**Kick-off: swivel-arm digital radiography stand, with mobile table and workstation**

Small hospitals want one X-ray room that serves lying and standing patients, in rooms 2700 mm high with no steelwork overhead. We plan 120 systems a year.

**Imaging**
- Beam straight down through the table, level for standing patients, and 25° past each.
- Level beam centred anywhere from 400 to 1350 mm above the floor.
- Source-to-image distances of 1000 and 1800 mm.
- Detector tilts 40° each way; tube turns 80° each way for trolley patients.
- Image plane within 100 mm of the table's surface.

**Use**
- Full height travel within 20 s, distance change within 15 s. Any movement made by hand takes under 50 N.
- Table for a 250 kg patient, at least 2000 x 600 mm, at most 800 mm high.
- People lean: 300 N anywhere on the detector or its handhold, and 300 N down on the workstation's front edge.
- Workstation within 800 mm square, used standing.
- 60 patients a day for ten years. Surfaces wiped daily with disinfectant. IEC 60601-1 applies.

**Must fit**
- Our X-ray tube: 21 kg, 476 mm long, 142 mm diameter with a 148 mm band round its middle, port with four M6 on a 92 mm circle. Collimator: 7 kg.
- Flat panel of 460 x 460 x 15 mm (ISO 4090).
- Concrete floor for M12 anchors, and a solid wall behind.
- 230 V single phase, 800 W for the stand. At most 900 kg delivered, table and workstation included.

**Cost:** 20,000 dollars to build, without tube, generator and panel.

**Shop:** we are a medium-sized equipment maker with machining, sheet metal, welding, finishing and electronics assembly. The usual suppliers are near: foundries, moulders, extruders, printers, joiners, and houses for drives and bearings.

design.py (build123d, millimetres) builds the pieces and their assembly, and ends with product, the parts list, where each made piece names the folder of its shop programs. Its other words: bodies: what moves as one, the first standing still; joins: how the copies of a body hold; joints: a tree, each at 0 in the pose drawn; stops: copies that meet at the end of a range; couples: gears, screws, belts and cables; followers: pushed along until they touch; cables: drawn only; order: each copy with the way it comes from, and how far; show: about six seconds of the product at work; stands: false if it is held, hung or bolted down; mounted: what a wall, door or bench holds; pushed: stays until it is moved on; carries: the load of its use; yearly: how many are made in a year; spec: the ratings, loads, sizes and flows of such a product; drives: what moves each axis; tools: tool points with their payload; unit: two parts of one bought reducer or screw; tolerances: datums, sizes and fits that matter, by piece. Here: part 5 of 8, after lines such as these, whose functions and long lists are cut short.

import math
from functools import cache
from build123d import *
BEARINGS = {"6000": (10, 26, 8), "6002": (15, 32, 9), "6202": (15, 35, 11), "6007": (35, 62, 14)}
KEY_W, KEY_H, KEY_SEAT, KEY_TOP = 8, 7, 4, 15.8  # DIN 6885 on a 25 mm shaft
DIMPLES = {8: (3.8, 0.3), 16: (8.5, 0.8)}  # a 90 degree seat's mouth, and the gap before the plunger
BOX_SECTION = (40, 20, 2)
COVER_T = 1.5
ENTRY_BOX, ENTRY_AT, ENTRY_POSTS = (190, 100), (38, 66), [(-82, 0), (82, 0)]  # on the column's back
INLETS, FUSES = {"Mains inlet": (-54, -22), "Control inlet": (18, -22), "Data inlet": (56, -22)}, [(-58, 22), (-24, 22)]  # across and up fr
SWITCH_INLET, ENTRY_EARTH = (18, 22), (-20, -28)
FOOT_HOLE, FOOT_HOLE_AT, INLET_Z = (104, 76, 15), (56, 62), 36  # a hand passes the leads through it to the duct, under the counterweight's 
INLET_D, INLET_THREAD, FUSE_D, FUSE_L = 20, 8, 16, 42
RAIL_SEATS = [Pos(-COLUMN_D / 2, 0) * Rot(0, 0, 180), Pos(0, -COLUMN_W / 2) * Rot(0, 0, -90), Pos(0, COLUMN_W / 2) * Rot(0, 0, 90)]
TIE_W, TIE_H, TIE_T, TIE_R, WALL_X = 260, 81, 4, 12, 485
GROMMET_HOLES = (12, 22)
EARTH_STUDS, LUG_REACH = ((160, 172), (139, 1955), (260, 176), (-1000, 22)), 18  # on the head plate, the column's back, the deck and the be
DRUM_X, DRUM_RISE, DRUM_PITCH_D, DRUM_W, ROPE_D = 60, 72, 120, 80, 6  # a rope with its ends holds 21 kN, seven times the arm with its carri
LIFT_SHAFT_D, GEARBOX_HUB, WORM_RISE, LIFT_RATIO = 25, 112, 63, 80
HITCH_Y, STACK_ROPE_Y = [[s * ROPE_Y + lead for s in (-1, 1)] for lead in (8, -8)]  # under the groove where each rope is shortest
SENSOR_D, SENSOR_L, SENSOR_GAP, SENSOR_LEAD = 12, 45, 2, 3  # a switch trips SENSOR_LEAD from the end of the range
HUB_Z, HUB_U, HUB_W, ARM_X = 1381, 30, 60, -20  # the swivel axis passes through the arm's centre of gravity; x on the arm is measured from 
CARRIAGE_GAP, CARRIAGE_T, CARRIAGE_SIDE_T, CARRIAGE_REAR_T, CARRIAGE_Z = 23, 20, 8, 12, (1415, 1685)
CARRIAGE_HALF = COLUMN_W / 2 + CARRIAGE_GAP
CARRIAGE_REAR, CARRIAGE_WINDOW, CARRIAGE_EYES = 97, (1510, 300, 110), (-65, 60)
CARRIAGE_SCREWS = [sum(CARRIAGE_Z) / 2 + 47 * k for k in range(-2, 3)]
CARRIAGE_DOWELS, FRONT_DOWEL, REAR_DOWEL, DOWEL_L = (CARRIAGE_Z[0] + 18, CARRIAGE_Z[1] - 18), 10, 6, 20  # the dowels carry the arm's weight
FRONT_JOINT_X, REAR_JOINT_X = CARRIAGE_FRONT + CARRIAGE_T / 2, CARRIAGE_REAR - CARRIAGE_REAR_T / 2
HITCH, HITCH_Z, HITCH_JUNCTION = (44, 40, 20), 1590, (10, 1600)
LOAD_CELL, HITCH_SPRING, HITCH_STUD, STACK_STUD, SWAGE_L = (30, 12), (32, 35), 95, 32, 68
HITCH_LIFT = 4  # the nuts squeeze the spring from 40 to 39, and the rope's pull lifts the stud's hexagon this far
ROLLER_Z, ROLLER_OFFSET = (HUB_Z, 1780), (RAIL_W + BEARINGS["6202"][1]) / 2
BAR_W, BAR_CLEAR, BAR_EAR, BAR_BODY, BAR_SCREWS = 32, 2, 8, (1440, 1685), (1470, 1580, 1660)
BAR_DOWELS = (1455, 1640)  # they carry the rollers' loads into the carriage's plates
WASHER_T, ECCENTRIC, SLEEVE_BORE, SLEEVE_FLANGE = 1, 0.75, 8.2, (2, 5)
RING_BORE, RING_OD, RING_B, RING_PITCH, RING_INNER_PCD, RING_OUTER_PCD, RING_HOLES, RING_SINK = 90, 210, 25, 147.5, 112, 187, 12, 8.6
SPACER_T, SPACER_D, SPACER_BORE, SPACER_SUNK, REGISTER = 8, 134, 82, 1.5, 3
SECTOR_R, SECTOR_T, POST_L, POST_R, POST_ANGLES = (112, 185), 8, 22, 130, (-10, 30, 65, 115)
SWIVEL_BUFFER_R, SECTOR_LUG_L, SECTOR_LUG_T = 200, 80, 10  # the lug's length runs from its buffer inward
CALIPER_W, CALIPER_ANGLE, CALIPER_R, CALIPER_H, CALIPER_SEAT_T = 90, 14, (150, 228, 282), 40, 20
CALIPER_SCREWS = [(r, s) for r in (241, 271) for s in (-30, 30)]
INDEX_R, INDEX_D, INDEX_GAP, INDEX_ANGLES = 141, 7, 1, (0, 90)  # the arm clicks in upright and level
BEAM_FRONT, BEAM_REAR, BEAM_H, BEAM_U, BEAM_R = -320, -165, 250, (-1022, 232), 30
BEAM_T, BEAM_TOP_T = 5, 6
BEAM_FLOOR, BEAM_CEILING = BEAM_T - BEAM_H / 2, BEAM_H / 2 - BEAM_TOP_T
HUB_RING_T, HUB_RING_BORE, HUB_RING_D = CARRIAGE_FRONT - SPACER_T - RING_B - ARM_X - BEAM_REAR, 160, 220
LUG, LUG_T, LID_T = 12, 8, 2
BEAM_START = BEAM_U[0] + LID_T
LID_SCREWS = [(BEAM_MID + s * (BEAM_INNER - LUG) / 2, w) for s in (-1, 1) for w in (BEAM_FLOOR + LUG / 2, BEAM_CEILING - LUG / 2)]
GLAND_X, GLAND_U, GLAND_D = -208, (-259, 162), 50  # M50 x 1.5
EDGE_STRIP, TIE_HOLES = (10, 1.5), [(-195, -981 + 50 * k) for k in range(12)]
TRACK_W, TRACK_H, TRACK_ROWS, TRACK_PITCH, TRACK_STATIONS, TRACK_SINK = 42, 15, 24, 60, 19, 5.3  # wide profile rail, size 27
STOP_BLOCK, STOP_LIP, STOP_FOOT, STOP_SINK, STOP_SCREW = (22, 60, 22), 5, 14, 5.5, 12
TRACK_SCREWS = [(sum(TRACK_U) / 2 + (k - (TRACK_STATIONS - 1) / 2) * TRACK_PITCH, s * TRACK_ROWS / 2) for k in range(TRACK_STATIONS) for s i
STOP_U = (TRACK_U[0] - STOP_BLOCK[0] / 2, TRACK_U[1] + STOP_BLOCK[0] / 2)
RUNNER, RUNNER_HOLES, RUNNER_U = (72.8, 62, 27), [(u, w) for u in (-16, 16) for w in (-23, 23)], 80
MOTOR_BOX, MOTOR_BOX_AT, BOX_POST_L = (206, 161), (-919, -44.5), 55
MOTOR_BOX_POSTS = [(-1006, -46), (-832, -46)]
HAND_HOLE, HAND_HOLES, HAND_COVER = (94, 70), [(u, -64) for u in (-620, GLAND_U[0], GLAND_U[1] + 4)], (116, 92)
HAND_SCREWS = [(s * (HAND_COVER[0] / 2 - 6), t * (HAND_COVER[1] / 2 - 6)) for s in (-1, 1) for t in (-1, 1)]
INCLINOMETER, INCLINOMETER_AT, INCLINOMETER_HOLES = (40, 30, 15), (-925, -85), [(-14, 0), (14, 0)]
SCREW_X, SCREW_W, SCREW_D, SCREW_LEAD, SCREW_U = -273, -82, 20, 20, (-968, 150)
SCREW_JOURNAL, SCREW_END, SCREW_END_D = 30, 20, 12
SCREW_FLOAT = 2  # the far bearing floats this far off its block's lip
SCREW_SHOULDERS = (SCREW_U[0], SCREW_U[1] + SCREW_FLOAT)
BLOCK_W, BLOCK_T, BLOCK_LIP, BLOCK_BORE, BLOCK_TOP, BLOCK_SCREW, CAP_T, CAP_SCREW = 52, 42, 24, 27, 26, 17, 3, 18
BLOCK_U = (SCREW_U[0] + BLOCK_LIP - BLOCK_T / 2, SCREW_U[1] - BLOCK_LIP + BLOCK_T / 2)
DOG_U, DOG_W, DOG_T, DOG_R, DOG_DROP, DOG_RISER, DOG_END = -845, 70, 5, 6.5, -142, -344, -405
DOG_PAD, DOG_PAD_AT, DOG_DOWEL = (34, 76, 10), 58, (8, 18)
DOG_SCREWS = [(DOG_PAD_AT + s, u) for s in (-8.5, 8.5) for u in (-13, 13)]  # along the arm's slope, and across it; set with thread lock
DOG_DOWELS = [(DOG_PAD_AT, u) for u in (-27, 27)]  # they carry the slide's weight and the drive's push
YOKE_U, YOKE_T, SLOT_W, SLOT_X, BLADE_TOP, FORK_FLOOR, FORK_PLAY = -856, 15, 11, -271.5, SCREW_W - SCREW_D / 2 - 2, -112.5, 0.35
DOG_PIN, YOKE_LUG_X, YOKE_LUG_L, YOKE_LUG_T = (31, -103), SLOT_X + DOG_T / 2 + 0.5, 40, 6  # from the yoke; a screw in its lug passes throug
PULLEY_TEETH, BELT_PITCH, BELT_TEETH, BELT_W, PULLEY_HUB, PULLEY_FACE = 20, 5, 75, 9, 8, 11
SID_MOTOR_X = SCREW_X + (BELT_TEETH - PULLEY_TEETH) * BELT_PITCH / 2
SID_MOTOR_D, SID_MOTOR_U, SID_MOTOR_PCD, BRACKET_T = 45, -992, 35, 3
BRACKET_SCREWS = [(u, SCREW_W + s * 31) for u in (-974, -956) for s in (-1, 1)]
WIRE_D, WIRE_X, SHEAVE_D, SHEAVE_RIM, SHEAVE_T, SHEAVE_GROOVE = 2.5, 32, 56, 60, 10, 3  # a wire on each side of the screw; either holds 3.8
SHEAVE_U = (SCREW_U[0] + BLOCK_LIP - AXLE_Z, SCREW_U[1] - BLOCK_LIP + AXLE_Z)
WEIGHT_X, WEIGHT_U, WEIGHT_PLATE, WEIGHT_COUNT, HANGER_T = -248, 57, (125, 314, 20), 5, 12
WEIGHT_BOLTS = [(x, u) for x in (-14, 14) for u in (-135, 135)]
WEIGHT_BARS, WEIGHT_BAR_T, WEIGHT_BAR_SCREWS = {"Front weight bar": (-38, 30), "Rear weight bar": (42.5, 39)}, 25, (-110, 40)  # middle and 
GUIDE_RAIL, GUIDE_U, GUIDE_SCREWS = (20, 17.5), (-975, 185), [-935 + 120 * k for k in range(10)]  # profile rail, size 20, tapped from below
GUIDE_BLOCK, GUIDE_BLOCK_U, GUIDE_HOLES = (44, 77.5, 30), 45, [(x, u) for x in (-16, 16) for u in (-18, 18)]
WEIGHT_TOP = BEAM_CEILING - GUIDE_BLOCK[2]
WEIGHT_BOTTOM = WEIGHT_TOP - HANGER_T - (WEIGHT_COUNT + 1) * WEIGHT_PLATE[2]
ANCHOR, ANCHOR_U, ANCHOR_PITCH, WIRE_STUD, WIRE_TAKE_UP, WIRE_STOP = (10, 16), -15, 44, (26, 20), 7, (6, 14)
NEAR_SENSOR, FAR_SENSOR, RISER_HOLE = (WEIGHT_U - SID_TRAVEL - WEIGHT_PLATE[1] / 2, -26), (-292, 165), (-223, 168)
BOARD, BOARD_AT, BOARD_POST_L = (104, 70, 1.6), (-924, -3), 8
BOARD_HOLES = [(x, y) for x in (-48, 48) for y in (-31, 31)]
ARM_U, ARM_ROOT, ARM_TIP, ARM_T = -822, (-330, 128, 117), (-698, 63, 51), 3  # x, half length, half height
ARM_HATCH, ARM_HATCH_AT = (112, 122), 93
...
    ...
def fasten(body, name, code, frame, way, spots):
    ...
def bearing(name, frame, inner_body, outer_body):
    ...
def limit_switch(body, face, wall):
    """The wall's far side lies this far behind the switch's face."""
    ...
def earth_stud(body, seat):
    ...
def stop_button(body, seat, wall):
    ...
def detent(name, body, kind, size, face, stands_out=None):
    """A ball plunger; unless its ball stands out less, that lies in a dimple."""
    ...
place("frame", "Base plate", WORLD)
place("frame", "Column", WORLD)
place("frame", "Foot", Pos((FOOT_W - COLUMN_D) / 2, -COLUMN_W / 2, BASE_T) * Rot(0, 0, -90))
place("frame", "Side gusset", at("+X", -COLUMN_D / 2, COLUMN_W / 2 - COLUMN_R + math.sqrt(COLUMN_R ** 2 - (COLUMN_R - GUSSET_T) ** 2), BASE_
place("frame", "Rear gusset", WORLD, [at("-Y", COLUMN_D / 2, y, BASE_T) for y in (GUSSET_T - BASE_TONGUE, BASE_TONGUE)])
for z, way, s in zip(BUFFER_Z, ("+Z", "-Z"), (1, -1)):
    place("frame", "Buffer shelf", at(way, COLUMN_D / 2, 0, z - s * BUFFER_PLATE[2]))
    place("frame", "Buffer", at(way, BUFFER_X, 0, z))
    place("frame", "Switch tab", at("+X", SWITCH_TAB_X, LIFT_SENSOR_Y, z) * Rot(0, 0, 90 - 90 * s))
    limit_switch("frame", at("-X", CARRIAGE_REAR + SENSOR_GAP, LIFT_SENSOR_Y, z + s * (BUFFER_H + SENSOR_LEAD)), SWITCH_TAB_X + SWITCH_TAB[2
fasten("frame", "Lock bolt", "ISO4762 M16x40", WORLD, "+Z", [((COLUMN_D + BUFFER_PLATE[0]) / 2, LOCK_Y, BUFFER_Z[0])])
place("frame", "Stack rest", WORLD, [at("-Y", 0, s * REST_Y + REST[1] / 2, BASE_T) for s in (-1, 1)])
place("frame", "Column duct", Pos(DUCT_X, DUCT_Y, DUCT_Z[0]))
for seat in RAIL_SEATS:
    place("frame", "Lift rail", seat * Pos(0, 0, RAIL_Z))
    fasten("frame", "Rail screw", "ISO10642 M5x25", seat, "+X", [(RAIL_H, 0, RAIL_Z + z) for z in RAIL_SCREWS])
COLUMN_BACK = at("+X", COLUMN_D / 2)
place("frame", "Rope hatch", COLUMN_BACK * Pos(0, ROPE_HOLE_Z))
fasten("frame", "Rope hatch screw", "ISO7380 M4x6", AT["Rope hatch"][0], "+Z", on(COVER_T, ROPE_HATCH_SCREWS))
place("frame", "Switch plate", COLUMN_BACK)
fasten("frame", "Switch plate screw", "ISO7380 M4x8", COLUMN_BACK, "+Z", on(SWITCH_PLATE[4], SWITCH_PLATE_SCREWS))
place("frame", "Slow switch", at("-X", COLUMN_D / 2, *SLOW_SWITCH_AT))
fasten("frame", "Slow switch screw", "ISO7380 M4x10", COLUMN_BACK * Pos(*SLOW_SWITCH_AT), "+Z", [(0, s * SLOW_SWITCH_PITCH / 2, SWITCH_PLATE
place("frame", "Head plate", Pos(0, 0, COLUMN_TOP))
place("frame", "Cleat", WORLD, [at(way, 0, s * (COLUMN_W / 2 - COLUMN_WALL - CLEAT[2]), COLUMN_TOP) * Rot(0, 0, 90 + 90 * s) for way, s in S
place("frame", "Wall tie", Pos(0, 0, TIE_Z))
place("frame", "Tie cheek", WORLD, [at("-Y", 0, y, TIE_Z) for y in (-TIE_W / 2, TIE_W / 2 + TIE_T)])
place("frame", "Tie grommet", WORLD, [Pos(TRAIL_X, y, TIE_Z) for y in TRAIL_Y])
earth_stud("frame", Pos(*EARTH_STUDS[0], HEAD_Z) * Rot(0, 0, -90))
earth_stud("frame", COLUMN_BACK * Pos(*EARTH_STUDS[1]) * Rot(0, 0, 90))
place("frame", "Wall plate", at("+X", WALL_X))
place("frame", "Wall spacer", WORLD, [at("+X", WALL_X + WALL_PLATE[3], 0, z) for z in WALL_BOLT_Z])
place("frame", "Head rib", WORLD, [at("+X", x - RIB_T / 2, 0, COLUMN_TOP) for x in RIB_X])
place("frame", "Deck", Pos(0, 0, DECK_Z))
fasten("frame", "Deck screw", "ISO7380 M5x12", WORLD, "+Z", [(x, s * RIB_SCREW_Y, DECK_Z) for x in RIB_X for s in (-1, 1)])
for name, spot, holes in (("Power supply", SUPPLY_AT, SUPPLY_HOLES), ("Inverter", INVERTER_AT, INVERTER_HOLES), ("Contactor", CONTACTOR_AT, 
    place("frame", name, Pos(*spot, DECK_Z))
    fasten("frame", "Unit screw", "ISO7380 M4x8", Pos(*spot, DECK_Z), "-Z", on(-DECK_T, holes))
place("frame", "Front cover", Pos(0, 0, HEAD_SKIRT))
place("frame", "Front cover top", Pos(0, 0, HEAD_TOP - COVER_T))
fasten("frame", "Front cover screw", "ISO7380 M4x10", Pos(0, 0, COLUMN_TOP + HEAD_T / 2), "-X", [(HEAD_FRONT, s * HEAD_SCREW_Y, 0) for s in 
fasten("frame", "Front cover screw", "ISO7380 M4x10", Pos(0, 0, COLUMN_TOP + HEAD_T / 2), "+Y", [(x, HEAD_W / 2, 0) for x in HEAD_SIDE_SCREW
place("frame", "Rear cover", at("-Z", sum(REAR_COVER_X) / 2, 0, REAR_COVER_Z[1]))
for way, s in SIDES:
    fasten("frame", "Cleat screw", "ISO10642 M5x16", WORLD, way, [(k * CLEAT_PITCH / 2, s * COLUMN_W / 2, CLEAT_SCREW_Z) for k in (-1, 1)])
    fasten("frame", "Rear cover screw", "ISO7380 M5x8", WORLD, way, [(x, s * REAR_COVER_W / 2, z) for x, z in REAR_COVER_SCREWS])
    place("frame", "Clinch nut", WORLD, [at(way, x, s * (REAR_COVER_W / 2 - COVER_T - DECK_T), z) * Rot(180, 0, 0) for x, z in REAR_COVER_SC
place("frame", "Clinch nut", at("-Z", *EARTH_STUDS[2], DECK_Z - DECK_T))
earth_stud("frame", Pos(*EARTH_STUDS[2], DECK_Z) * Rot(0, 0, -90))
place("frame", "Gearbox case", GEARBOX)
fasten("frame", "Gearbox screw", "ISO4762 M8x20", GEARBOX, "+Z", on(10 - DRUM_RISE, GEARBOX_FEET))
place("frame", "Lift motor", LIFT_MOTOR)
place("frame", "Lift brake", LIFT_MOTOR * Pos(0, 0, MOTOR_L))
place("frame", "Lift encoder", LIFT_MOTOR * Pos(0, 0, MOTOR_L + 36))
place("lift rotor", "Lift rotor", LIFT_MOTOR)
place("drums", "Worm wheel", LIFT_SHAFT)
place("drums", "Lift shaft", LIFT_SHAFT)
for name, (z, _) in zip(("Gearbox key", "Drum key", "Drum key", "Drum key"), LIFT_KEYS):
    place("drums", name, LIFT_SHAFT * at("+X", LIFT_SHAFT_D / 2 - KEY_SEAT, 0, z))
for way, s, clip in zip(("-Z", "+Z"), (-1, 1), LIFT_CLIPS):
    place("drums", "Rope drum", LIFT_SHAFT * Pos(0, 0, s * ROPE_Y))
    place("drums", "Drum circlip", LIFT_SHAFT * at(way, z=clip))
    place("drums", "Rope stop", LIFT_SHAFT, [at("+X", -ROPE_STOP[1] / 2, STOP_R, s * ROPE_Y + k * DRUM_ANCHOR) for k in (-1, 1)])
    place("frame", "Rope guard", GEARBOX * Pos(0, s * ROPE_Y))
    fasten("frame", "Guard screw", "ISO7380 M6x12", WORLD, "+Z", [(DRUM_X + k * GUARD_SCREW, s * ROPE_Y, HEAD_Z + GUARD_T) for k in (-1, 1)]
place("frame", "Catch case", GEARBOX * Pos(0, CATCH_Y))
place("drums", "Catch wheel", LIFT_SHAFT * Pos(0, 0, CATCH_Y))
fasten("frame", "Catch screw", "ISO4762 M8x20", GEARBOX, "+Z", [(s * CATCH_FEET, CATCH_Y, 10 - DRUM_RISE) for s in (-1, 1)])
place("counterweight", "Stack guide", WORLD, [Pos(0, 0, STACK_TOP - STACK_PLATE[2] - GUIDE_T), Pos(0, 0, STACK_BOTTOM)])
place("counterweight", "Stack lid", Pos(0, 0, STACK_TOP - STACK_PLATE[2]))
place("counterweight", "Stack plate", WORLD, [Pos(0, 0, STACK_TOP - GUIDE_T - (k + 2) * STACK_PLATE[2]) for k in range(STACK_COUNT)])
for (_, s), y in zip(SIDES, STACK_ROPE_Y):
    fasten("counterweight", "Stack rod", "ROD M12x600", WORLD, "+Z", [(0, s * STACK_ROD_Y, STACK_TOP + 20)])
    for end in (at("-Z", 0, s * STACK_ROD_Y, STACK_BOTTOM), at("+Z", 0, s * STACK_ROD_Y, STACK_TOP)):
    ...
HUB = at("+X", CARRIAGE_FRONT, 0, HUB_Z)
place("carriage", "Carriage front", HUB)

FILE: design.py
place("carriage", "Carriage side", WORLD, [at("-Y", y=y) for y in (-CARRIAGE_HALF, CARRIAGE_HALF + CARRIAGE_SIDE_T)])
place("carriage", "Carriage rear", at("+X", CARRIAGE_REAR - CARRIAGE_REAR_T))
for name, x, code in (("Carriage", FRONT_JOINT_X, "ISO4762 M8x25"), ("Carriage rear", REAR_JOINT_X, "ISO4762 M6x20")):
    for way, s in SIDES:
        fasten("carriage", f"{name} screw", code, WORLD, way, [(x, s * (CARRIAGE_HALF + CARRIAGE_SIDE_T), z) for z in CARRIAGE_SCREWS])
        place("carriage", f"{name} dowel", WORLD, [at(way, x, s * (CARRIAGE_HALF + CARRIAGE_SIDE_T - DOWEL_L), z) for z in CARRIAGE_DOWELS])
for y in HITCH_Y:
    under = at("-Z", DRUM_X + DRUM_PITCH_D / 2, y, HITCH_Z)
    spring_end = LOAD_CELL[1] + HITCH_SPRING[1]
    place("carriage", "Hitch", Pos(CARRIAGE_REAR, y, HITCH_Z))
    place("carriage", "Hitch stud", under * at("-Z", z=-HITCH[2] - HITCH_LIFT))
    place("carriage", "Load cell", under)
    place("carriage", "Hitch spring", under * Pos(0, 0, LOAD_CELL[1]))
    place("carriage", "Hitch washer", under * Pos(0, 0, spring_end))
    place("carriage", "Rope nut", under, [Pos(0, 0, spring_end + 2.5 + 8.4 * k) for k in (0, 1)])
place("carriage", "Hitch junction", at("+X", CARRIAGE_REAR, *HITCH_JUNCTION))
ROLLERS = []
for seat, eccentric in zip(RAIL_SEATS, (1, -1, 1)):
    for s in (-1, 1):
        bar = seat * Plane((BAR_CLEAR, s * ROLLER_OFFSET, 0), x_dir=(0, 0, 1), z_dir=(1, 0, 0)).location
        place("carriage", "Roller bar", bar * Pos(sum(ROLLER_Z) / 2, 0))
        place("carriage", "Bar dowel", bar, [Pos(z, 0, CARRIAGE_GAP - BAR_CLEAR + CARRIAGE_SIDE_T - DOWEL_L) for z in BAR_DOWELS])
        if seat is RAIL_SEATS[0]:
            fasten("carriage", "Front bar screw", "ISO10642 M8x40", bar, "+Z", [(z, 0, CARRIAGE_GAP - BAR_CLEAR + CARRIAGE_T) for z in BAR_SCREWS[1:]])
        else:
            fasten("carriage", "Side bar screw", "ISO4762 M8x25", bar, "+Z", [(z, 0, CARRIAGE_GAP - BAR_CLEAR + CARRIAGE_SIDE_T) for z in BAR_SCREWS])
        for z in ROLLER_Z:
            kind, flange, offset, code = ("Eccentric", SLEEVE_FLANGE[1], ECCENTRIC, "ISO7380 M8x25") if s == eccentric else ("Plain", SLEEVE_FLANGE[0], 0, "ISO7380 M8x22")
            ROLLERS.append(bar * Pos(z - offset, 0, BAR_EAR + WASHER_T))
            place("carriage", "Roller washer", ROLLERS[-1] * Pos(0, 0, -WASHER_T))
            bearing("Roller", ROLLERS[-1], "carriage", f"roller {len(ROLLERS)}")
            place("carriage", f"{kind} sleeve", ROLLERS[-1])
            fasten("carriage", f"{kind} sleeve screw", code, ROLLERS[-1], "+Z", [(offset, 0, BEARINGS["6202"][2] + flange)])

# Swivel
BEAM_BACK = ARM * at("+X", BEAM_REAR)
BEAM_HUB = BEAM_BACK * Pos(HUB_U, HUB_W)
CALIPER = BEAM_HUB * Pos(0, 0, CALIPER_SEAT_T) * Rot(0, 0, 180 - CALIPER_ANGLE)
place("carriage", "Hub spacer", HUB * Pos(0, 0, -SPACER_T))
place("carriage", "Slewing inner ring", HUB * Pos(0, 0, -SPACER_T - RING_B))
fasten("carriage", "Inner ring screw", "ISO10642 M8x50", HUB, "+Z", on(CARRIAGE_T, INNER_BOLTS))
place("carriage", "Sector post", HUB, [Pos(x, y, -POST_L) for x, y in SECTOR_POSTS])
place("carriage", "Brake sector", HUB * Pos(0, 0, -POST_L - SECTOR_T))
for angle, (way, s) in zip(SECTOR_ENDS, SIDES):
    sector_end = HUB * Rot(0, 0, angle) * at(way, SWIVEL_BUFFER_R, s * SECTOR_REACH, -POST_L - SECTOR_T / 2)
    place("carriage", "Sector lug", sector_end)
    place("carriage", "Swivel buffer", sector_end * at("-Z"))
fasten("carriage", "Sector screw", "ISO10642 M8x50", HUB, "+Z", on(CARRIAGE_T, SECTOR_POSTS))
place("beam", "Hub ring", BEAM_HUB)
place("beam", "Hub strut", BEAM_HUB)
place("beam", "Slewing outer ring", BEAM_HUB * Pos(0, 0, HUB_RING_T))
fasten("beam", "Outer ring screw", "ISO4762 M8x30", BEAM_HUB, "+Z", on(HUB_RING_T + RING_B - RING_SINK, OUTER_BOLTS))
place("beam", "Caliper seat", CALIPER * Pos(0, 0, -CALIPER_SEAT_T))
place("beam", "Caliper", CALIPER)
place("beam", "Caliper pad", CALIPER, [Pos(0, 0, JAW_Z - 2), Pos(0, 0, JAW_Z + SECTOR_T)])
fasten("beam", "Caliper screw", "ISO4762 M8x16", CALIPER, "+Z", on(8, CALIPER_SCREWS))
detent("swivel detent", "beam", "Index", 16, CALIPER * Pos(INDEX_R, 0, JAW_Z - INDEX_GAP), INDEX_GAP)

# Beam
BEAM_FACE, BEAM_END, UNDERSIDE = ARM * at("-X", BEAM_FRONT), ARM * at("-Y", y=BEAM_START), ARM * Pos(0, 0, -BEAM_H / 2)
place("beam", "Beam front", ARM * at("+X", BEAM_FRONT))
place("beam", "Beam rear", BEAM_BACK * Pos(0, 0, -BEAM_T))
place("beam", "Beam floor", ARM)
place("beam", "Beam top", ARM * Pos(0, 0, BEAM_CEILING))
place("beam", "Beam grommet", ARM * Pos(*RISER_HOLE, BEAM_CEILING))
place("beam", "Trunking", ARM)
place("beam", "Chain trough", ARM)
for spot in HAND_HOLES:
    place("beam", "Hand cover", BEAM_BACK * Pos(*spot))
    fasten("beam", "Hand cover screw", "ISO7380 M4x6", BEAM_BACK * Pos(*spot), "+Z", on(COVER_T, HAND_SCREWS))
place("beam", "Inclinometer", BEAM_BACK * at("-Z", *INCLINOMETER_AT, -BEAM_T))
fasten("beam", "Inclinometer screw", "ISO7380 M4x10", BEAM_BACK * Pos(*INCLINOMETER_AT), "+Z", on(0, INCLINOMETER_HOLES))
place("beam", "Lid lug", BEAM_END, [Pos(x, w, -LUG_T) for x, w in LID_SCREWS])
place("beam", "Beam lid", BEAM_END)
fasten("beam", "Lid screw", "ISO7380 M5x10", BEAM_END, "+Z", on(LID_T, LID_SCREWS))
place("beam", "Edge strip", UNDERSIDE * Pos(0, 0, -EDGE_STRIP[1]))
for u in GLAND_U:
    place("beam", "Gland", UNDERSIDE * at("-Z", GLAND_X, u) * Rot(0, 0, 30))
    place("beam", "Gland seal", UNDERSIDE * at("-Z", GLAND_X, u, -36))
    place("beam", "Gland nut", UNDERSIDE * at("+Z", GLAND_X, u, BEAM_T) * Rot(0, 0, 30))
place("beam", "Track", BEAM_FACE)
fasten("beam", "Track screw", "ISO4762 M4x16", BEAM_FACE, "+Z", on(TRACK_H - TRACK_SINK, TRACK_SCREWS))
place("beam", "Stop block", BEAM_FACE, [Pos(u, 0) * Rot(0, 0, turn) for u, turn in zip(STOP_U, (0, 180))])
fasten("beam", "Stop block screw", "ISO4762 M5x14", BEAM_FACE, "+Z", on(STOP_FOOT - STOP_SINK, STOP_SCREWS))
limit_switch("beam", ARM * at("-X", WEIGHT_X + WEIGHT_PLATE[0] / 2 + SENSOR_GAP, *NEAR_SENSOR), BEAM_REAR - WEIGHT_X - WEIGHT_PLATE[0] / 2 - SENSOR_GAP)
limit_switch("beam", ARM * at("-Z", *FAR_SENSOR, WEIGHT_TOP + SENSOR_GAP), BEAM_H / 2 - WEIGHT_TOP - SENSOR_GAP)

# SID drive
SPINDLE, SID_MOTOR = ARM * at("+Y", SCREW_X, 0, SCREW_W), ARM * at("-Y", SID_MOTOR_X, SID_MOTOR_U, SCREW_W)
BLOCKS = [ARM * at("-Y", SCREW_X, u - s * BLOCK_T / 2, SCREW_W) * Rot(0, 90 + 90 * s, 0) for u, s in zip(BLOCK_U, (-1, 1))]
SPINDLE_BEARING = BEARINGS["6002"][2]
place("beam", "Bearing block", WORLD, BLOCKS)
fasten("beam", "Block screw", "ISO10642 M6x14", UNDERSIDE, "-Z", on(0, BLOCK_SPOTS))
for block, z in ((BLOCKS[0], 0), (BLOCKS[0], SPINDLE_BEARING), (BLOCKS[1], SCREW_FLOAT)):
    bearing("Spindle bearing", block * Pos(0, 0, BLOCK_LIP + z), "spindle", "beam")
place("beam", "Bearing cap", BLOCKS[0] * Pos(0, 0, BLOCK_T))
fasten("beam", "Bearing cap screw", "ISO7380 M4x10", BLOCKS[0], "+Z", on(BLOCK_T + CAP_T, CAP_SPOTS))
place("spindle", "Ball screw", SPINDLE)
place("spindle", "Spindle nut", BLOCKS[0] * Pos(0, 0, BLOCK_T))
place("spindle", "Spindle circlip", SPINDLE * Pos(0, 0, SCREW_SHOULDERS[1] + SPINDLE_BEARING))
for body, name, x, bore in (("spindle", "Spindle pulley", SCREW_X, SCREW_END_D), ("SID motor shaft", "Motor pulley", SID_MOTOR_X, 10)):
    place(body, name, ARM * at("-Y", x, PULLEY_U, SCREW_W))
    fasten(body, "Pulley screw", "ISO4026 M4x6", AT[name][0], "+X", [(bore / 2 + 5, 0, PULLEY_HUB / 2)])
place("beam", "Belt", ARM * at("-Y", (SCREW_X + SID_MOTOR_X) / 2, PULLEY_U - PULLEY_HUB - PULLEY_FACE / 2, SCREW_W))
place("beam", "Motor bracket", ARM)

fasten("beam", "Motor bracket screw", "ISO7380 M5x10", BEAM_BACK, "+Z", on(BRACKET_T, BRACKET_SCREWS))
place("beam", "SID motor", SID_MOTOR)
place("SID motor shaft", "SID motor shaft", SID_MOTOR)
fasten("beam", "SID motor screw", "ISO7380 M4x10", SID_MOTOR, "+Z", on(BRACKET_T, MOTOR_SPOTS))
place("tube slide", "Ball nut", SPINDLE * Pos(0, 0, NUT_U))
place("tube slide", "Yoke", ARM * at("-Y", SCREW_X, YOKE_U + YOKE_T / 2, SCREW_W))
place("tube slide", "Wire stop", AT["Yoke"][0], [at(way, *spot, z) for spot in YOKE_WIRES for way, z in (("+Z", YOKE_T), ("-Z", 0))])
fasten("tube slide", "Ball nut screw", "ISO4762 M5x25", SPINDLE, "-Z", on(NUT_U, NUT_SPOTS))

# Balance weight
WEIGHT, CEILING = ARM * Pos(WEIGHT_X, WEIGHT_U), ARM * at("-Z", WEIGHT_X, 0, BEAM_CEILING) * Rot(0, 0, -90)
SHEAVES = [ARM * at(way, SCREW_X + s * WIRE_X, u, SCREW_W) for u in SHEAVE_U for way, s in (("-X", -1), ("+X", 1))]
place("beam", "Weight rail", CEILING)
fasten("beam", "Weight rail screw", "ISO10642 M6x16", ARM, "+Z", [(WEIGHT_X, u, BEAM_H / 2) for u in GUIDE_SCREWS])
place("balance weight", "Weight runner", CEILING, [Pos(WEIGHT_U + s * GUIDE_BLOCK_U, 0) for s in (-1, 1)])
place("balance weight", "Weight hanger", WEIGHT * Pos(0, 0, WEIGHT_TOP - HANGER_T))
fasten("balance weight", "Hanger screw", "ISO10642 M5x18", WEIGHT, "-Z", on(WEIGHT_TOP - HANGER_T, HANGER_SCREWS))
for name, (x, _) in WEIGHT_BARS.items():
    place("balance weight", name, WEIGHT * Pos(x, 0, WEIGHT_TOP))
fasten("balance weight", "Weight bar screw", "ISO10642 M6x25", WEIGHT, "-Z", on(WEIGHT_TOP - HANGER_T, WEIGHT_BAR_SPOTS))
place("balance weight", "Weight plate", WEIGHT, [Pos(0, 0, WEIGHT_BOTTOM + (WEIGHT_COUNT - k) * WEIGHT_PLATE[2]) for k in range(WEIGHT_COUNT)])
place("balance weight", "Weight foot", WEIGHT * Pos(0, 0, WEIGHT_BOTTOM))
fasten("balance weight", "Weight screw", "ISO4762 M8x130", WEIGHT, "+Z", on(WEIGHT_TOP, WEIGHT_BOLTS))
for side in (-1, 1):
    for way, s in SIDES:
        anchor = ARM * Pos(SCREW_X + side * WIRE_X, WEIGHT_U + ANCHOR_U + s * ANCHOR_PITCH / 2, WEIGHT_BOTTOM)
        place("balance weight", "Wire anchor", anchor)
        place("balance weight", "Wire stud", anchor * at(way, 0, s * (ANCHOR[0] / 2 + WIRE_TAKE_UP), WIRE_Z))
        place("balance weight", "Wire nut", anchor * at(way, z=WIRE_Z), [at("+Z", z=ANCHOR[0] / 2), at("-Z", z=-ANCHOR[0] / 2)])
for k, sheave in enumerate(SHEAVES, 1):
    half = BEARINGS["6000"][2] / 2
    place("beam", "Sheave axle", sheave * Pos(0, 0, -half))
    bearing("Sheave bearing", sheave * Pos(0, 0, -half), "beam", f"sheave {k}")
    place(f"sheave {k}", "Sheave", sheave)
    place("beam", "Sheave circlip", sheave * Pos(0, 0, half))

# Motor box
MOTOR_BOX_BACK = BEAM_BACK * at("-Z", *MOTOR_BOX_AT, BOX_POST_L + COVER_T)
MOTION_BOARD = BEAM_BACK * Pos(*BOARD_AT, BOARD_POST_L)
place("beam", "Board post", BEAM_BACK, [Pos(*p) for p in BOARD_POSTS])
place("beam", "Motion board", MOTION_BOARD)
fasten("beam", "Board screw", "ISO7380 M3x6", MOTION_BOARD, "+Z", on(BOARD[2], BOARD_HOLES))
earth_stud("beam", BEAM_BACK * Pos(*EARTH_STUDS[3]) * Rot(0, 0, -90))
place("beam", "Motor box post", BEAM_BACK, [Pos(*p) for p in MOTOR_BOX_POSTS])
place("beam", "Motor box", MOTOR_BOX_BACK)
fasten("beam", "Box screw", "ISO7380 M4x8", BEAM_BACK, "+Z", on(BOX_POST_L + COVER_T, MOTOR_BOX_POSTS))

# Tube arm
TUBE_PIVOT, DETECTOR_PIVOT = SLIDE * at("-X", BULKHEAD_X), ARM * at("-X", CRANK_FRONT, PIVOT_U, AXIS_W)
BRAKE = SLIDE * at("+X", BULKHEAD_X + BULKHEAD_T)
ARM_JUNCTION, PANEL_JUNCTION, PAN_JUNCTION = (20, -58), (75, 0), (250, -90)
place("tube slide", "Runner", BEAM_FACE, [Pos(ARM_U + s * RUNNER_U, 0) for s in (-1, 1)])
place("tube slide", "Slide plate", SLIDE * at("+X", SLIDE_X))
fasten("tube slide", "Runner screw", "ISO10642 M6x16", SLIDE, "-X", [(SLIDE_X, u, w) for u, w in RUNNER_SPOTS])
place("tube slide", "Arm frame", SLIDE * at("+X", SLIDE_X - FRAME_T))
fasten("tube slide", "Arm screw", "ISO4762 M8x20", SLIDE, "+X", [(SLIDE_X + SLIDE_T, u, w) for u, w in ARM_SPOTS])
place("tube slide", "Arm side", SLIDE, [ARM_SIDES["near"], ARM_SIDES["far"]])
place("tube slide", "Arm top", SLIDE * ARM_SIDES["top"])
place("tube slide", "Arm hatch", SLIDE * ARM_SIDES["top"] * Pos(ARM_HATCH_AT, 0))
fasten("tube slide", "Arm hatch screw", "ISO7380 M3x5", AT["Arm hatch"][0], "+Z", on(COVER_T, ARM_HATCH_SCREWS))
place("tube slide", "Dog pad", ARM * Pos(0, DOG_U) * ARM_SIDES["bottom"] * Pos(DOG_PAD_AT, 0, -ARM_T))
place("tube slide", "Arm bottom", SLIDE * ARM_SIDES["bottom"])
place("tube slide", "Bulkhead", SLIDE * at("+X", BULKHEAD_X))
place("tube slide", "Cable clip", SLIDE * ARM_SIDES["near"], [Pos(*p) for p in CLIP_AT])
fasten("tube slide", "Clip screw", "ISO7380 M4x10", SLIDE * ARM_SIDES["near"], "+Z", on(CLIP_T, CLIP_AT))
place("tube slide", "Clip nut", SLIDE * ARM_SIDES["near"], [at("-Z", *p, -ARM_T) for p in CLIP_AT])
place("tube slide", "Dog", ARM * Pos(0, DOG_U))
fasten("tube slide", "Dog screw", "ISO10642 M6x20", AT["Dog"][0] * ARM_SIDES["bottom"], "+Z", on(DOG_T, DOG_SCREWS))
place("tube slide", "Dog dowel", AT["Dog"][0] * ARM_SIDES["bottom"], [Pos(*p, DOG_T - DOG_DOWEL[1]) for p in DOG_DOWELS])
place("tube slide", "Yoke lug", ARM * at("+X", YOKE_LUG_X, YOKE_U))
fasten("tube slide", "Dog pin", "ISO4762 M6x14", AT["Yoke lug"][0], "+Z", [(*DOG_PIN, YOKE_LUG_T)])
for pivot, fixed, turning, shaft in ((TUBE_PIVOT, "tube slide", "tube", "Tube shaft"), (DETECTOR_PIVOT, "beam", "detector", "Detector shaft")):
    place(fixed, "Pivot cartridge", pivot)
    for z in PIVOT_BEARINGS:
        bearing("Pivot bearing", pivot * Pos(0, 0, z), turning, fixed)
    place(turning, shaft, pivot)
    place(turning, "Pivot circlip", pivot * at("-Z", z=PIVOT_RECESS))
    place(turning, "Stop pin", pivot * at("+X", PIVOT_SEAT / 2 - PIN_SUNK, 0, PIN_Z))
    detent(f"{turning} detent", fixed, "Index", 16, pivot * at("-X", PIVOT_SEAT / 2 + DIMPLES[16][1], 0, DETENT_Z))
fasten("tube slide", "Tube pivot screw", "ISO10642 M6x25", TUBE_PIVOT, "-Z", on(-BULKHEAD_T, PIVOT_SPOTS))
place("tube slide", "Junction block", SLIDE * at("-X", SLIDE_X, *ARM_JUNCTION))
place("tube slide", "Brake body", BRAKE)
place("tube", "Brake rotor", BRAKE)
place("tube", "Brake key", TUBE_PIVOT * at("+X", LIFT_SHAFT_D / 2 - KEY_SEAT, 0, BRAKE_KEY_Z))
fasten("tube slide", "Brake screw", "ISO4762 M6x75", BRAKE, "+Z", on(BRAKE_L, BRAKE_SPOTS))

# Tube, collimator and control panel
CRADLE, PORT_FACE, RAYS = FOCUS * at("+X", SADDLE_X[1]), FOCUS * at("+Y", y=PORT_U), FOCUS * at("+Y")
PANEL = FOCUS * at("-X", SADDLE_X[0] - PANEL_BACK_T)
place("tube", "Cradle", CRADLE)
fasten("tube", "Cradle screw", "ISO10642 M6x25", CRADLE * Pos(*HEAD_PIVOT), "-Z", on(0, CRADLE_SPOTS))
fasten("tube", "Saddle screw", "ISO7380 M6x20", CRADLE, "+Z", on(CRADLE_T, SADDLE_SPOTS))
for s in (-1, 1):
    place("tube", "Saddle", FOCUS * Pos(0, 0, s * CLAMP_W - CLAMP_T / 2))
    place("tube", "Clamp cap", FOCUS * at("-Z", z=s * CLAMP_W + CLAMP_T / 2))
    fasten("tube", "Clamp screw", "ISO4762 M6x20", FOCUS, "-Y", [(k * CLAMP_SCREW, -CLAMP_EAR, s * CLAMP_W) for k in (-1, 1)])
place("tube", "Tube housing", FOCUS)
for name in ("Tube insert", "Tube anode", "Tube cathode", "Tube stator"):
    place("tube", name, FOCUS * Rot(0, 180, 0))  # anode up, as for chest work
place("tube", "Tube window", PORT_FACE * Pos(0, 0, -6))
place("tube", "Coupling ring", PORT_FACE)
fasten("tube", "Port screw", "ISO4762 M6x25", PORT_FACE, "+Z", on(COUPLING_H - 7, PORT_SPOTS))
for angle in KEEPER_ANGLES:
    fasten("tube", "Keeper screw", "ISO4026 M6x30", PORT_FACE * Rot(0, 0, angle), "+X", [(SPIGOT_D / 2 - 3 + 30, 0, GROOVE_U)])
    place("tube", "Keeper nut", PORT_FACE * Rot(0, 0, angle) * at("+X", COUPLING_D / 2, 0, GROOVE_U))
detent("collimator detent", "tube", "Click", 8, PORT_FACE * at("-X", SPIGOT_D / 2 + DIMPLES[8][1], 0, CLICK_U))
place("stop ball", "Stop ball", PORT_FACE * Pos(RACE_X, 0, (COUPLING_H + COLLIMATOR_U[0] - PORT_U) / 2))
place("collimator", "Collimator", RAYS)
place("collimator", "Collimator window", RAYS * Pos(0, 0, COLLIMATOR_U[1] - 2))
place("collimator", "Collimator blade", RAYS, [Pos(0, 0, BLADE_U - 3 + 6 * (k % 2)) * Rot(0, 0, 90 * k) for k in range(4)])
place("collimator", "Collimator mirror", RAYS * Pos(0, 0, COLLIMATOR_U[0] + 36) * Rot(0, -45, 0))
place("collimator", "Collimator lamp", RAYS * at("-X", COLLIMATOR_X[1] - 4, 0, COLLIMATOR_U[0] + 26))
place("collimator", "Collimator knob", RAYS, [at("-X", COLLIMATOR_X[0], s * KNOB_W, KNOB_U) * Rot(0, 0, -90) for s in (-1, 1)])
place("tube", "Panel back", PANEL)
fasten("tube", "Panel back screw", "ISO7380 M6x14", PANEL, "+Z", on(0, SADDLE_SPOTS))
place("tube", "Junction block", PANEL * Pos(*PANEL_JUNCTION))
place("tube", "Panel grommet", PANEL * at("-Z", *PANEL_CABLE))
place("tube", "Panel shell", PANEL)
fasten("tube", "Panel front screw", "ISO4762 M5x45", PANEL, "+Z", on(PANEL_SEAT, PANEL_SCREWS))
fasten("tube", "Panel rear screw", "TAPPING 4.2x16", PANEL, "-Z", on(-PANEL_BACK_T, PANEL_REAR_SCREWS))
place("tube", "Loop handle", PANEL, HANDLE_SEATS)
for spot in HANDLE_SPOTS:
    fasten("tube", "Handle screw", "ISO7380 M6x16", PANEL * spot, "-Z", [(0, 0, -PANEL_WALL)])
place("tube", "Angle dial", PANEL * Pos(DIAL_U, 0, PANEL_H - 1.5))
place("tube", "Panel button", PANEL, [Pos(u, w, PANEL_H) for u, w in PANEL_BUTTONS])
place("tube", "Panel button nut", PANEL, [at("-Z", u, w, PANEL_H - PANEL_WALL) for u, w in PANEL_BUTTONS])
place("tube", "Hole plug", PANEL * at("-X", PANEL_U[0], 0, PLUG_Z))
stop_button("tube", PANEL * at("+X", PANEL_U[1], *PANEL_STOP), STOP_WALL)

# Cranked bracket
CRANK, CRANK_BACK, LEG_FACE = ARM * Pos(CRANK_MID, 0), ARM * at("+X", CRANK_FRONT + CRANK_DEPTH), ARM * at("-Y", CRANK_MID, LEG_U[0], HATCH_W)
TRIM_SEAT, TILT_CLAMP = ARM * at("-Y", CRANK_MID, LEG_U[1] - BAND_T, HATCH_W), DETECTOR_PIVOT * at("-Y", LEVER_AT, -PIVOT_BOX / 2, PIVOT_L + CLAMP_PLATE_T / 2)
REAR_BOX_BACK = CRANK_BACK * at("-Z", PIVOT_U, REAR_BOX_W, REAR_POST_L + COVER_T)
place("beam", "Bracket flange", ARM * Pos(0, 0, BEAM_H / 2))
fasten("beam", "Flange screw", "ISO4762 M6x16", ARM, "+Z", on(FLANGE_TOP, FLANGE_SCREWS))
place("beam", "Front cheek", ARM * at("+X", CRANK_FRONT))
place("beam", "Pivot backing", ARM * at("+X", CRANK_FRONT + CHEEK_T))
place("beam", "Rear cheek", CRANK_BACK * Pos(0, 0, -CHEEK_T))
for name in ("Outer band", "Foot band", "Inner band"):
    place("beam", name, CRANK)
place("beam", "Hatch", LEG_FACE)
fasten("beam", "Hatch screw", "ISO7380 M3x5", LEG_FACE, "+Z", on(COVER_T, HATCH_SCREWS))
for name, (rise, count) in TRIM_STACKS.items():
    stack = TRIM_SEAT * Pos(0, rise)
    place("beam", "Trim weight", stack, [Pos(0, 0, k * TRIM[2]) for k in range(count)])
    fasten("beam", f"{name} screw", f"ISO4762 M8x{count * TRIM[2] + 20}", stack, "-Z", on(-BAND_T, TRIM_SPOTS))
    place("beam", "Trim nut", stack, [Pos(x, w, count * TRIM[2]) for x, w in TRIM_SPOTS])
place("beam", "Pivot box", DETECTOR_PIVOT)
place("beam", "Clamp plate", DETECTOR_PIVOT * Pos(0, 0, PIVOT_L))
fasten("beam", "Detector pivot screw", "ISO4762 M6x30", DETECTOR_PIVOT, "-Z", on(-CHEEK_T - BACKING_T, PIVOT_SPOTS))

fasten("beam", "Clamp plate screw", "ISO4762 M6x25", DETECTOR_PIVOT, "+Z", on(PIVOT_L + CLAMP_PLATE_T - 7, CLAMP_SPOTS))
place("beam", "Thrust bearing", TILT_CLAMP)
place("tilt lever", "Tilt lever", TILT_CLAMP * Pos(0, 0, THRUST_BEARING[2]) * Rot(0, 0, 90))
place("beam", "Detector interface", CRANK_BACK * Pos(*INTERFACE_AT))
fasten("beam", "Interface screw", "ISO4762 M4x35", CRANK_BACK * Pos(*INTERFACE_AT), "+Z", on(INTERFACE[2], INTERFACE_HOLES))
place("beam", "Rear box post", CRANK_BACK, [Pos(*p) for p in REAR_BOX_POSTS])
place("beam", "Rear box", REAR_BOX_BACK)
fasten("beam", "Box screw", "ISO7380 M4x8", CRANK_BACK, "+Z", on(REAR_POST_L + COVER_T, REAR_BOX_POSTS))

# Detector
place("detector", "Detector pan", DETECTOR)
place("detector", "Detector face", DETECTOR * Pos(0, 0, PAN_Z[1]))
place("detector", "Face core", DETECTOR * Pos(0, 0, PAN_Z[1] - CORE_T))
place("detector", "Face skin", DETECTOR * Pos(0, 0, PAN_Z[1] - CORE_T - SKIN_T))
place("detector", "Root wall", DETECTOR * at("+X", TRAY_BACK))
place("detector", "Root bush", DETECTOR * at("-X", TRAY_BACK))
place("detector", "Mouth plate", DETECTOR * at("+X", TRAY_FRONT))
fasten("detector", "Mouth screw", "ISO7380 M4x12", DETECTOR, "-X", [(TRAY_FRONT, y, z) for y, z in MOUTH_SCREWS])
place("detector", "Pan nut", DETECTOR * Pos(PAN_HATCH_X, 0, PAN_FLOOR), [Pos(*p) for p in PAN_HATCH_SCREWS])
place("detector", "Pan hatch", DETECTOR * at("-Z", PAN_HATCH_X, 0, PAN_Z[0]))
fasten("detector", "Pan hatch screw", "ISO7380 M5x8", AT["Pan hatch"][0], "+Z", on(COVER_T, PAN_HATCH_SCREWS))
stop_button("detector", DETECTOR * at("-Z", *PAN_STOP, PAN_Z[0]), PAN_T)
for body, z in (("panel tray", TRAY_Z + TRAY_T), ("grid", GRID_Z - COVER_T)):
    place(body, "Strike", DETECTOR * Pos(0, 0, z))
    place("detector", "Catch magnet", DETECTOR * at("-X", TRAY_BACK, CATCH_AT, z + COVER_T / 2))
place("detector", "Neck rim", DETECTOR)
for name, z in (("Neck plate", NECK_Z[0]), ("Neck web", NECK_TOP), ("Neck cover", NECK_TOP + NECK_T)):
    place("detector", name, DETECTOR * Pos(0, 0, z))
fasten("detector", "Neck screw", "ISO7380 M4x8", DETECTOR, "+Z", on(NECK_Z[1], NECK_SCREWS))
place("detector", "Detector hub", DETECTOR * at("+X", PAN_X[1]))
fasten("detector", "Hub screw", "ISO10642 M8x20", DETECTOR, "+Z", [(x, 0, HUB_D / 2) for x in HUB_SCREWS])
place("detector", "Runway", DETECTOR, [Pos(0, -PAN_IN), Pos(RUNWAY_TURN, PAN_IN) * Rot(0, 0, 180)])
place("detector", "Ion chamber", DETECTOR * Pos(0, 0, CHAMBER_Z))
place("detector", "Panel dock", DETECTOR * Pos(0, 0, DOCK_Z))
fasten("detector", "Dock screw", "ISO4762 M4x16", DETECTOR, "-X", [(TRAY_BACK - DOCK_FOOT, y, DOCK_Z + DOCK_H / 2) for y in DOCK_SCREWS])
place("detector", "Junction block", DETECTOR * Pos(*PAN_JUNCTION, PAN_FLOOR))
place("detector", "Grab rail", DETECTOR * Pos(0, 0, GRAB_Z))
for way, s in SIDES:
    grip = DETECTOR * Pos(GRAB_X, s * GRIP_Y, GRAB_Z) * Rot(0, -90, 0)
    fasten("detector", "Runway screw", "ISO7380 M6x16", DETECTOR, way, [(x, s * PAN_HALF, GRAB_Z) for x in RUNWAY_SCREWS])
    fasten("detector", "Grab rail screw", "ISO7380 M6x45", DETECTOR, way, [(x, s * (PAN_HALF + GRAB_D), GRAB_Z) for x in GRAB_SCREWS])
    place("detector", "Grab rail sleeve", DETECTOR, [at(way, x, s * PAN_HALF, GRAB_Z) for x in GRAB_SCREWS])
    place("detector", "Grab rail bush", DETECTOR * at("+Y" if s < 0 else "-Y", GRAB_WIRE_X, s * (PAN_IN - RUNWAY[1]), GRAB_Z))
    place("detector", "Grab rail plug", DETECTOR * at("+X", GRAB_END, s * GRAB_Y, GRAB_Z))
    place("detector", "Grip front", grip)
    place("detector", "Grip back", grip * Rot(0, 180, 0))
    fasten("detector", "Grip screw", "TAPPING 3.5x32", grip, "-Z", [(0, 0, 3 - GRIP_D / 2)])
    place("detector", "Grip button", grip, [Pos(0, k * GRIP_BUTTON, GRIP_D / 2 - 3.5) for k in (-1, 1)])
place("panel tray", "Panel tray", DETECTOR)
for k, (way, s) in enumerate((("+Y", -1), ("-Y", 1)), 1):
    groove = DETECTOR * at(way, PAN_MID, s * GROOVE_HALF, BALL_SLIDE_Z)
    for body, rail in (("detector", "outer"), (f"middle rail {k}", "middle"), ("panel tray", "inner")):
        place(body, f"Slide {rail} rail", groove)
    fasten("detector", "Slide screw", "ISO7380 M4x12", groove, "+Z", [(x, 0, BALL_SLIDE_T) for x in OUTER_RAIL_SCREWS])
    fasten("panel tray", "Tray screw", "ISO7380 M4x6", groove, "+Z", [(x, 0, BALL_SLIDE[2] + TRAY_T) for x in INNER_RAIL_SCREWS])
TRAY_TOP = DETECTOR * Pos(0, 0, TRAY_Z + TRAY_T)
LATCHES = [TRAY_TOP * Pos(*spot) * Rot(0, 0, 180 * k) for k, spot in enumerate(LATCH_SPOTS)]
place("panel tray", "Cassette nest", TRAY_TOP, [Rot(0, 0, 90 * k) for k in range(4)])
place("panel tray", "Tray nut", TRAY_TOP, [at("-Z", *spot, -TRAY_T) for spot in NEST_SPOTS])
fasten("panel tray", "Nest screw", "ISO10642 M5x10", TRAY_TOP, "+Z", on(NEST_LEDGE, NEST_SPOTS))
for k, latch in enumerate(LATCHES, 1):
    place("panel tray", "Tray nut", latch)
    fasten("panel tray", "Latch screw", "ISO7380 M5x25", latch, "-Z", [(0, 0, -TRAY_T)])
    place(f"latch {k}", "Cassette latch", latch)
    place("panel tray", "Latch washer", latch * Pos(0, 0, LATCH_SEAT))
    place("panel tray", "Latch nut", latch * Pos(0, 0, LATCH_SEAT + LATCH_SPRING[2]))
place("cassette", "Flat panel", DETECTOR * Pos(0, 0, CASSETTE_Z))
place("panel tray", "Tray handle", DETECTOR * at("-X", TRAY_FRONT - TRAY_T - 2, 0, BOW_Z))
fasten("panel tray", "Tray handle screw", "ISO7380 M5x10", DETECTOR, "+X", [(TRAY_FRONT - 2, s * BOW[0] / 2, BOW_Z) for s in (-1, 1)])
place("grid", "Grid frame", DETECTOR * Pos(0, 0, GRID_Z))
place("grid", "Grid ledge", DETECTOR * Pos(0, 0, GRID_Z - COVER_T))
place("grid", "Grid", DETECTOR * Pos(0, 0, GRID_Z))

# Entry box
ENTRY = COLUMN_BACK * Pos(*ENTRY_AT, BOX_POST_L + COVER_T)
place("frame", "Entry box post", COLUMN_BACK * Pos(*ENTRY_AT), [Pos(*p) for p in ENTRY_POSTS])
place("frame", "Entry box", ENTRY * at("-Z"))
fasten("frame", "Box screw", "ISO7380 M4x8", ENTRY, "+Z", on(0, ENTRY_POSTS))
for name, spot in INLETS.items():
    place("frame", name, ENTRY * Pos(*spot))
    place("frame", "Inlet nut", ENTRY * at("-Z", *spot, -COVER_T))
for spot in FUSES:
    place("frame", "Fuse holder", ENTRY * Pos(*spot))
    place("frame", "Fuse nut", ENTRY * at("-Z", *spot, -COVER_T))
place("frame", "Column grommet", ENTRY * at("-Z", *SWITCH_INLET))
place("frame", "Entry nut", ENTRY * Pos(*ENTRY_EARTH))
earth_stud("frame", ENTRY * at("-Z", *ENTRY_EARTH, -COVER_T) * Rot(0, 0, -90))

# Table
CASTORS = [TABLE * Pos(x, s * LEG_MID) for s in (-1, 1) for x in BOSS_X]
WHEELS = [castor * Rot(0, 0, CASTOR_HEADING) * at("+Y", CASTOR_TRAIL, 0, WHEEL_D / 2) for castor in CASTORS]
place("table", "Table leg", TABLE, [at("-Y", y=y) for y in (LEG_T - LEG_Y, LEG_Y)])
place("table", "Cross tube", TABLE * at("+Y", CROSS_AT[0], 0, CROSS_AT[1]))
place("table", "Table top", TABLE * Pos(0, 0, TOP_Z))
for turn in (0, 180):
    rail, bar = TABLE * Rot(0, 0, turn) * at("-Y", -TABLE_W / 2, 0, SIDE_RAIL_Z), TABLE * Rot(0, 0, turn) * Pos(0, -LEG_Y - END_BAR / 2, BAR_Z)
    place("table", "Side rail", rail)
    place("table", "End bar", bar)
    fasten("table", "End bar screw", "ISO4762 M8x35", bar, "-Y", [(x, 8 - END_BAR / 2, END_SCREW_Z) for x in END_SCREWS])
    for way, s in (("+Z", 1), ("-Z", -1)) if turn == 0 else (("-Z", -1), ("+Z", 1)):
        place("table", "End cap", rail * Pos(0, 0, s * (TABLE_L - END_CAP_T) / 2))
        fasten("table", "End cap screw", "ISO7380 M5x16", rail, way, on(s * TABLE_L / 2, RAIL_PORTS))
for k, (castor, wheel) in enumerate(zip(CASTORS, WHEELS), 1):
    place("table", "Castor boss", castor * Pos(0, 0, LEG_Z))
    place("table", "Castor head", castor)
    place(f"fork {k}", "Castor fork", castor * Rot(0, 0, CASTOR_HEADING))
    place(f"wheel {k}", "Castor wheel", wheel)
    place(f"wheel {k}", "Castor tread", wheel)

# Workstation
DESK_TOP, SHELF_TOP = STATION * Pos(0, 0, DESK_Z + BOARD_T), STATION * Pos(0, 0, SHELF_Z + BOARD_T)
SWITCH_FACE = STATION * Pos(SWITCH_PANEL_X, BOARD_FRONT, DESK_Z)
HAND_SWITCH = STATION * Pos(HAND_SWITCH_AT[0], BOARD_FRONT - 19, DESK_Z + HAND_SWITCH_AT[1])
place("frame", "Disc", STATION)
place("frame", "Disc top", STATION * Pos(0, 0, DISC_T))
place("frame", "Post", STATION)
place("frame", "Post grommet", STATION, [at("+Y", POST_CABLE_X, POST_Y, z) for z in POST_CABLE_HOLES])
place("frame", "Data inlet", STATION * at("+Y", 0, POST_Y + POST[1], INLET_Z))
place("frame", "Post cap", STATION * Pos(0, 0, POST_TOP - POST_CAP_H))
place("frame", "Post strip", STATION, [Pos(s * (POST[0] / 2 + 1), POST_Y + POST[1] - POST_CORNER - POST_STRIP / 2, DISC_TOP) for s in (-1, 1)])
place("frame", "Wedge", STATION * Pos(0, POST_Y, DISC_TOP) * Rot(0, 0, -90))
for name, z, frame in (("Shelf", SHELF_Z, SHELF_FRAME), ("Desk", DESK_Z, DESK_FRAME)):
    under = STATION * Pos(0, POST_Y, z) * Rot(0, 0, -90) * Rot(180, 0, 0)
    place("frame", "Wedge", under * Pos(0, 0, WEDGE[4]))
    place("frame", f"{name} frame", under * Pos(frame[1] / 2, 0))
    place("frame", "Desk rib", under, [at("+X", 0, s * (WEDGE[0] + BOX_SECTION[0]) / 2, WEDGE[4] + BOX_SECTION[1] / 2) for s in (-1, 1)])
    place("frame", name, STATION * Pos(0, 0, z))
    fasten("frame", "Desk screw", "TAPPING 4.2x16", under * Pos(frame[1] / 2, 0), "+Z", on(WEDGE[4], frame_screws(frame)))
place("frame", "Switch panel", SWITCH_FACE)
fasten("frame", "Desk screw", "TAPPING 4.2x16", SWITCH_FACE, "-Z", on(-SWITCH_PANEL[2], SWITCH_SCREWS))
place("frame", "Switch holder", HAND_SWITCH)
place("frame", "Hand switch", HAND_SWITCH * Pos(0, 0, -43))
place("frame", "Computer", SHELF_TOP * Pos(0, COMPUTER_Y))
place("frame", "Interface box", SHELF_TOP * Pos(*INTERFACE_BOX_AT, COMPUTER[2]))
place("frame", "Mains rocker", AT["Interface box"][0] * Pos(42 - INTERFACE_BOX[0] / 2, 1 - INTERFACE_BOX[1] / 2, INTERFACE_BOX[2] / 2))
place("frame", "Monitor stand", DESK_TOP)
place("frame", "Monitor", DESK_TOP * SCREEN_SEAT)
place("frame", "Monitor screen", DESK_TOP * SCREEN_SEAT)
place("frame", "Keyboard", DESK_TOP * Pos(*KEYBOARD_AT))
place("frame", "Mouse", DESK_TOP * Pos(*MOUSE_AT))


def placed(name, piece):
    return [spot * piece for spot in AT[name]]


def screws(name):
    return placed(name, make_fastener(CODES[name]))


if __name__ == "__main__":
    assembly = Compound(children=[
        *placed("Base plate", make_base_plate()),  # Base plate
        *placed("Column", make_column()),  # Column
        *placed("Foot", make_foot()),  # Foot
        *placed("Side gusset", make_side_gusset()),  # Side gusset
        *placed("Rear gusset", make_rear_gusset()),  # Rear gusset
        *placed("Buffer shelf", make_buffer_shelf()),  # Buffer shelf
        *placed("Buffer", make_buffer()),  # Buffer
        *placed("Switch tab", make_switch_tab()),  # Switch tab
        *placed("Limit switch", make_sensor()),  # Limit switch
        *placed("Limit switch nut", make_nut(12, 15, 2.5)),  # Limit switch nut
        *placed("Mains inlet", make_inlet(3)),  # Mains inlet
        *placed("Control inlet", make_inlet(12)),  # Control inlet
        *placed("Data inlet", make_inlet(14)),  # Data inlet
        *placed("Fuse holder", make_fuse_holder()),  # Fuse holder
        *placed("Inlet nut", make_nut(INLET_D, 24, 3)),  # Inlet nut
        *placed("Fuse nut", make_nut(FUSE_D, 19, 3)),  # Fuse nut
        *placed("Entry box", make_entry_box()),  # Entry box
        *placed("Entry box post", make_standoff(4, 7, BOX_POST_L, 5)),  # Entry box post
        *placed("Entry nut", make_clinch_nut()),  # Entry nut
        *placed("Stack rest", make_stack_rest()),  # Stack rest
        *placed("Rope hatch", make_rope_hatch()),  # Rope hatch
        *screws("Rope hatch screw"),  # Rope hatch screw
        *screws("Lock bolt"),  # Lock bolt
        *placed("Column duct", make_column_duct()),  # Column duct
        *placed("Column grommet", make_grommet(GROMMET_HOLES[0], COVER_T)),  # Column grommet
        *placed("Lift rail", make_lift_rail()),  # Lift rail
        *screws("Rail screw"),  # Rail screw
        *placed("Switch plate", make_switch_plate()),  # Switch plate
        *screws("Switch plate screw"),  # Switch plate screw
        *placed("Slow switch", make_slow_switch()),  # Slow switch
        *screws("Slow switch screw"),  # Slow switch screw
        *placed("Head plate", make_head_plate()),  # Head plate
        *placed("Cleat", make_cleat()),  # Cleat
        *placed("Wall tie", make_wall_tie()),  # Wall tie
        *placed("Tie cheek", make_tie_cheek()),  # Tie cheek
        *placed("Tie grommet", make_grommet(GROMMET_HOLES[1], TIE_T)),  # Tie grommet
        *placed("Earth lug", make_earth_lug()),  # Earth lug
        *screws("Earth screw"),  # Earth screw
        *placed("Wall plate", make_wall_plate()),  # Wall plate
        *placed("Wall spacer", make_wall_spacer()),  # Wall spacer
        *placed("Head rib", make_head_rib()),  # Head rib
        *placed("Deck", make_deck()),  # Deck
        *screws("Deck screw"),  # Deck screw
        *placed("Power supply", make_power_supply()),  # Power supply
        *screws("Unit screw"),  # Unit screw
        *placed("Inverter", make_inverter()),  # Inverter
        *placed("Contactor", make_contactor()),  # Contactor
        *placed("Terminal strip", make_terminal_strip()),  # Terminal strip
        *placed("Front cover", make_front_cover()),  # Front cover
        *placed("Front cover top", make_front_cover_top()),  # Front cover top
        *screws("Front cover screw"),  # Front cover screw
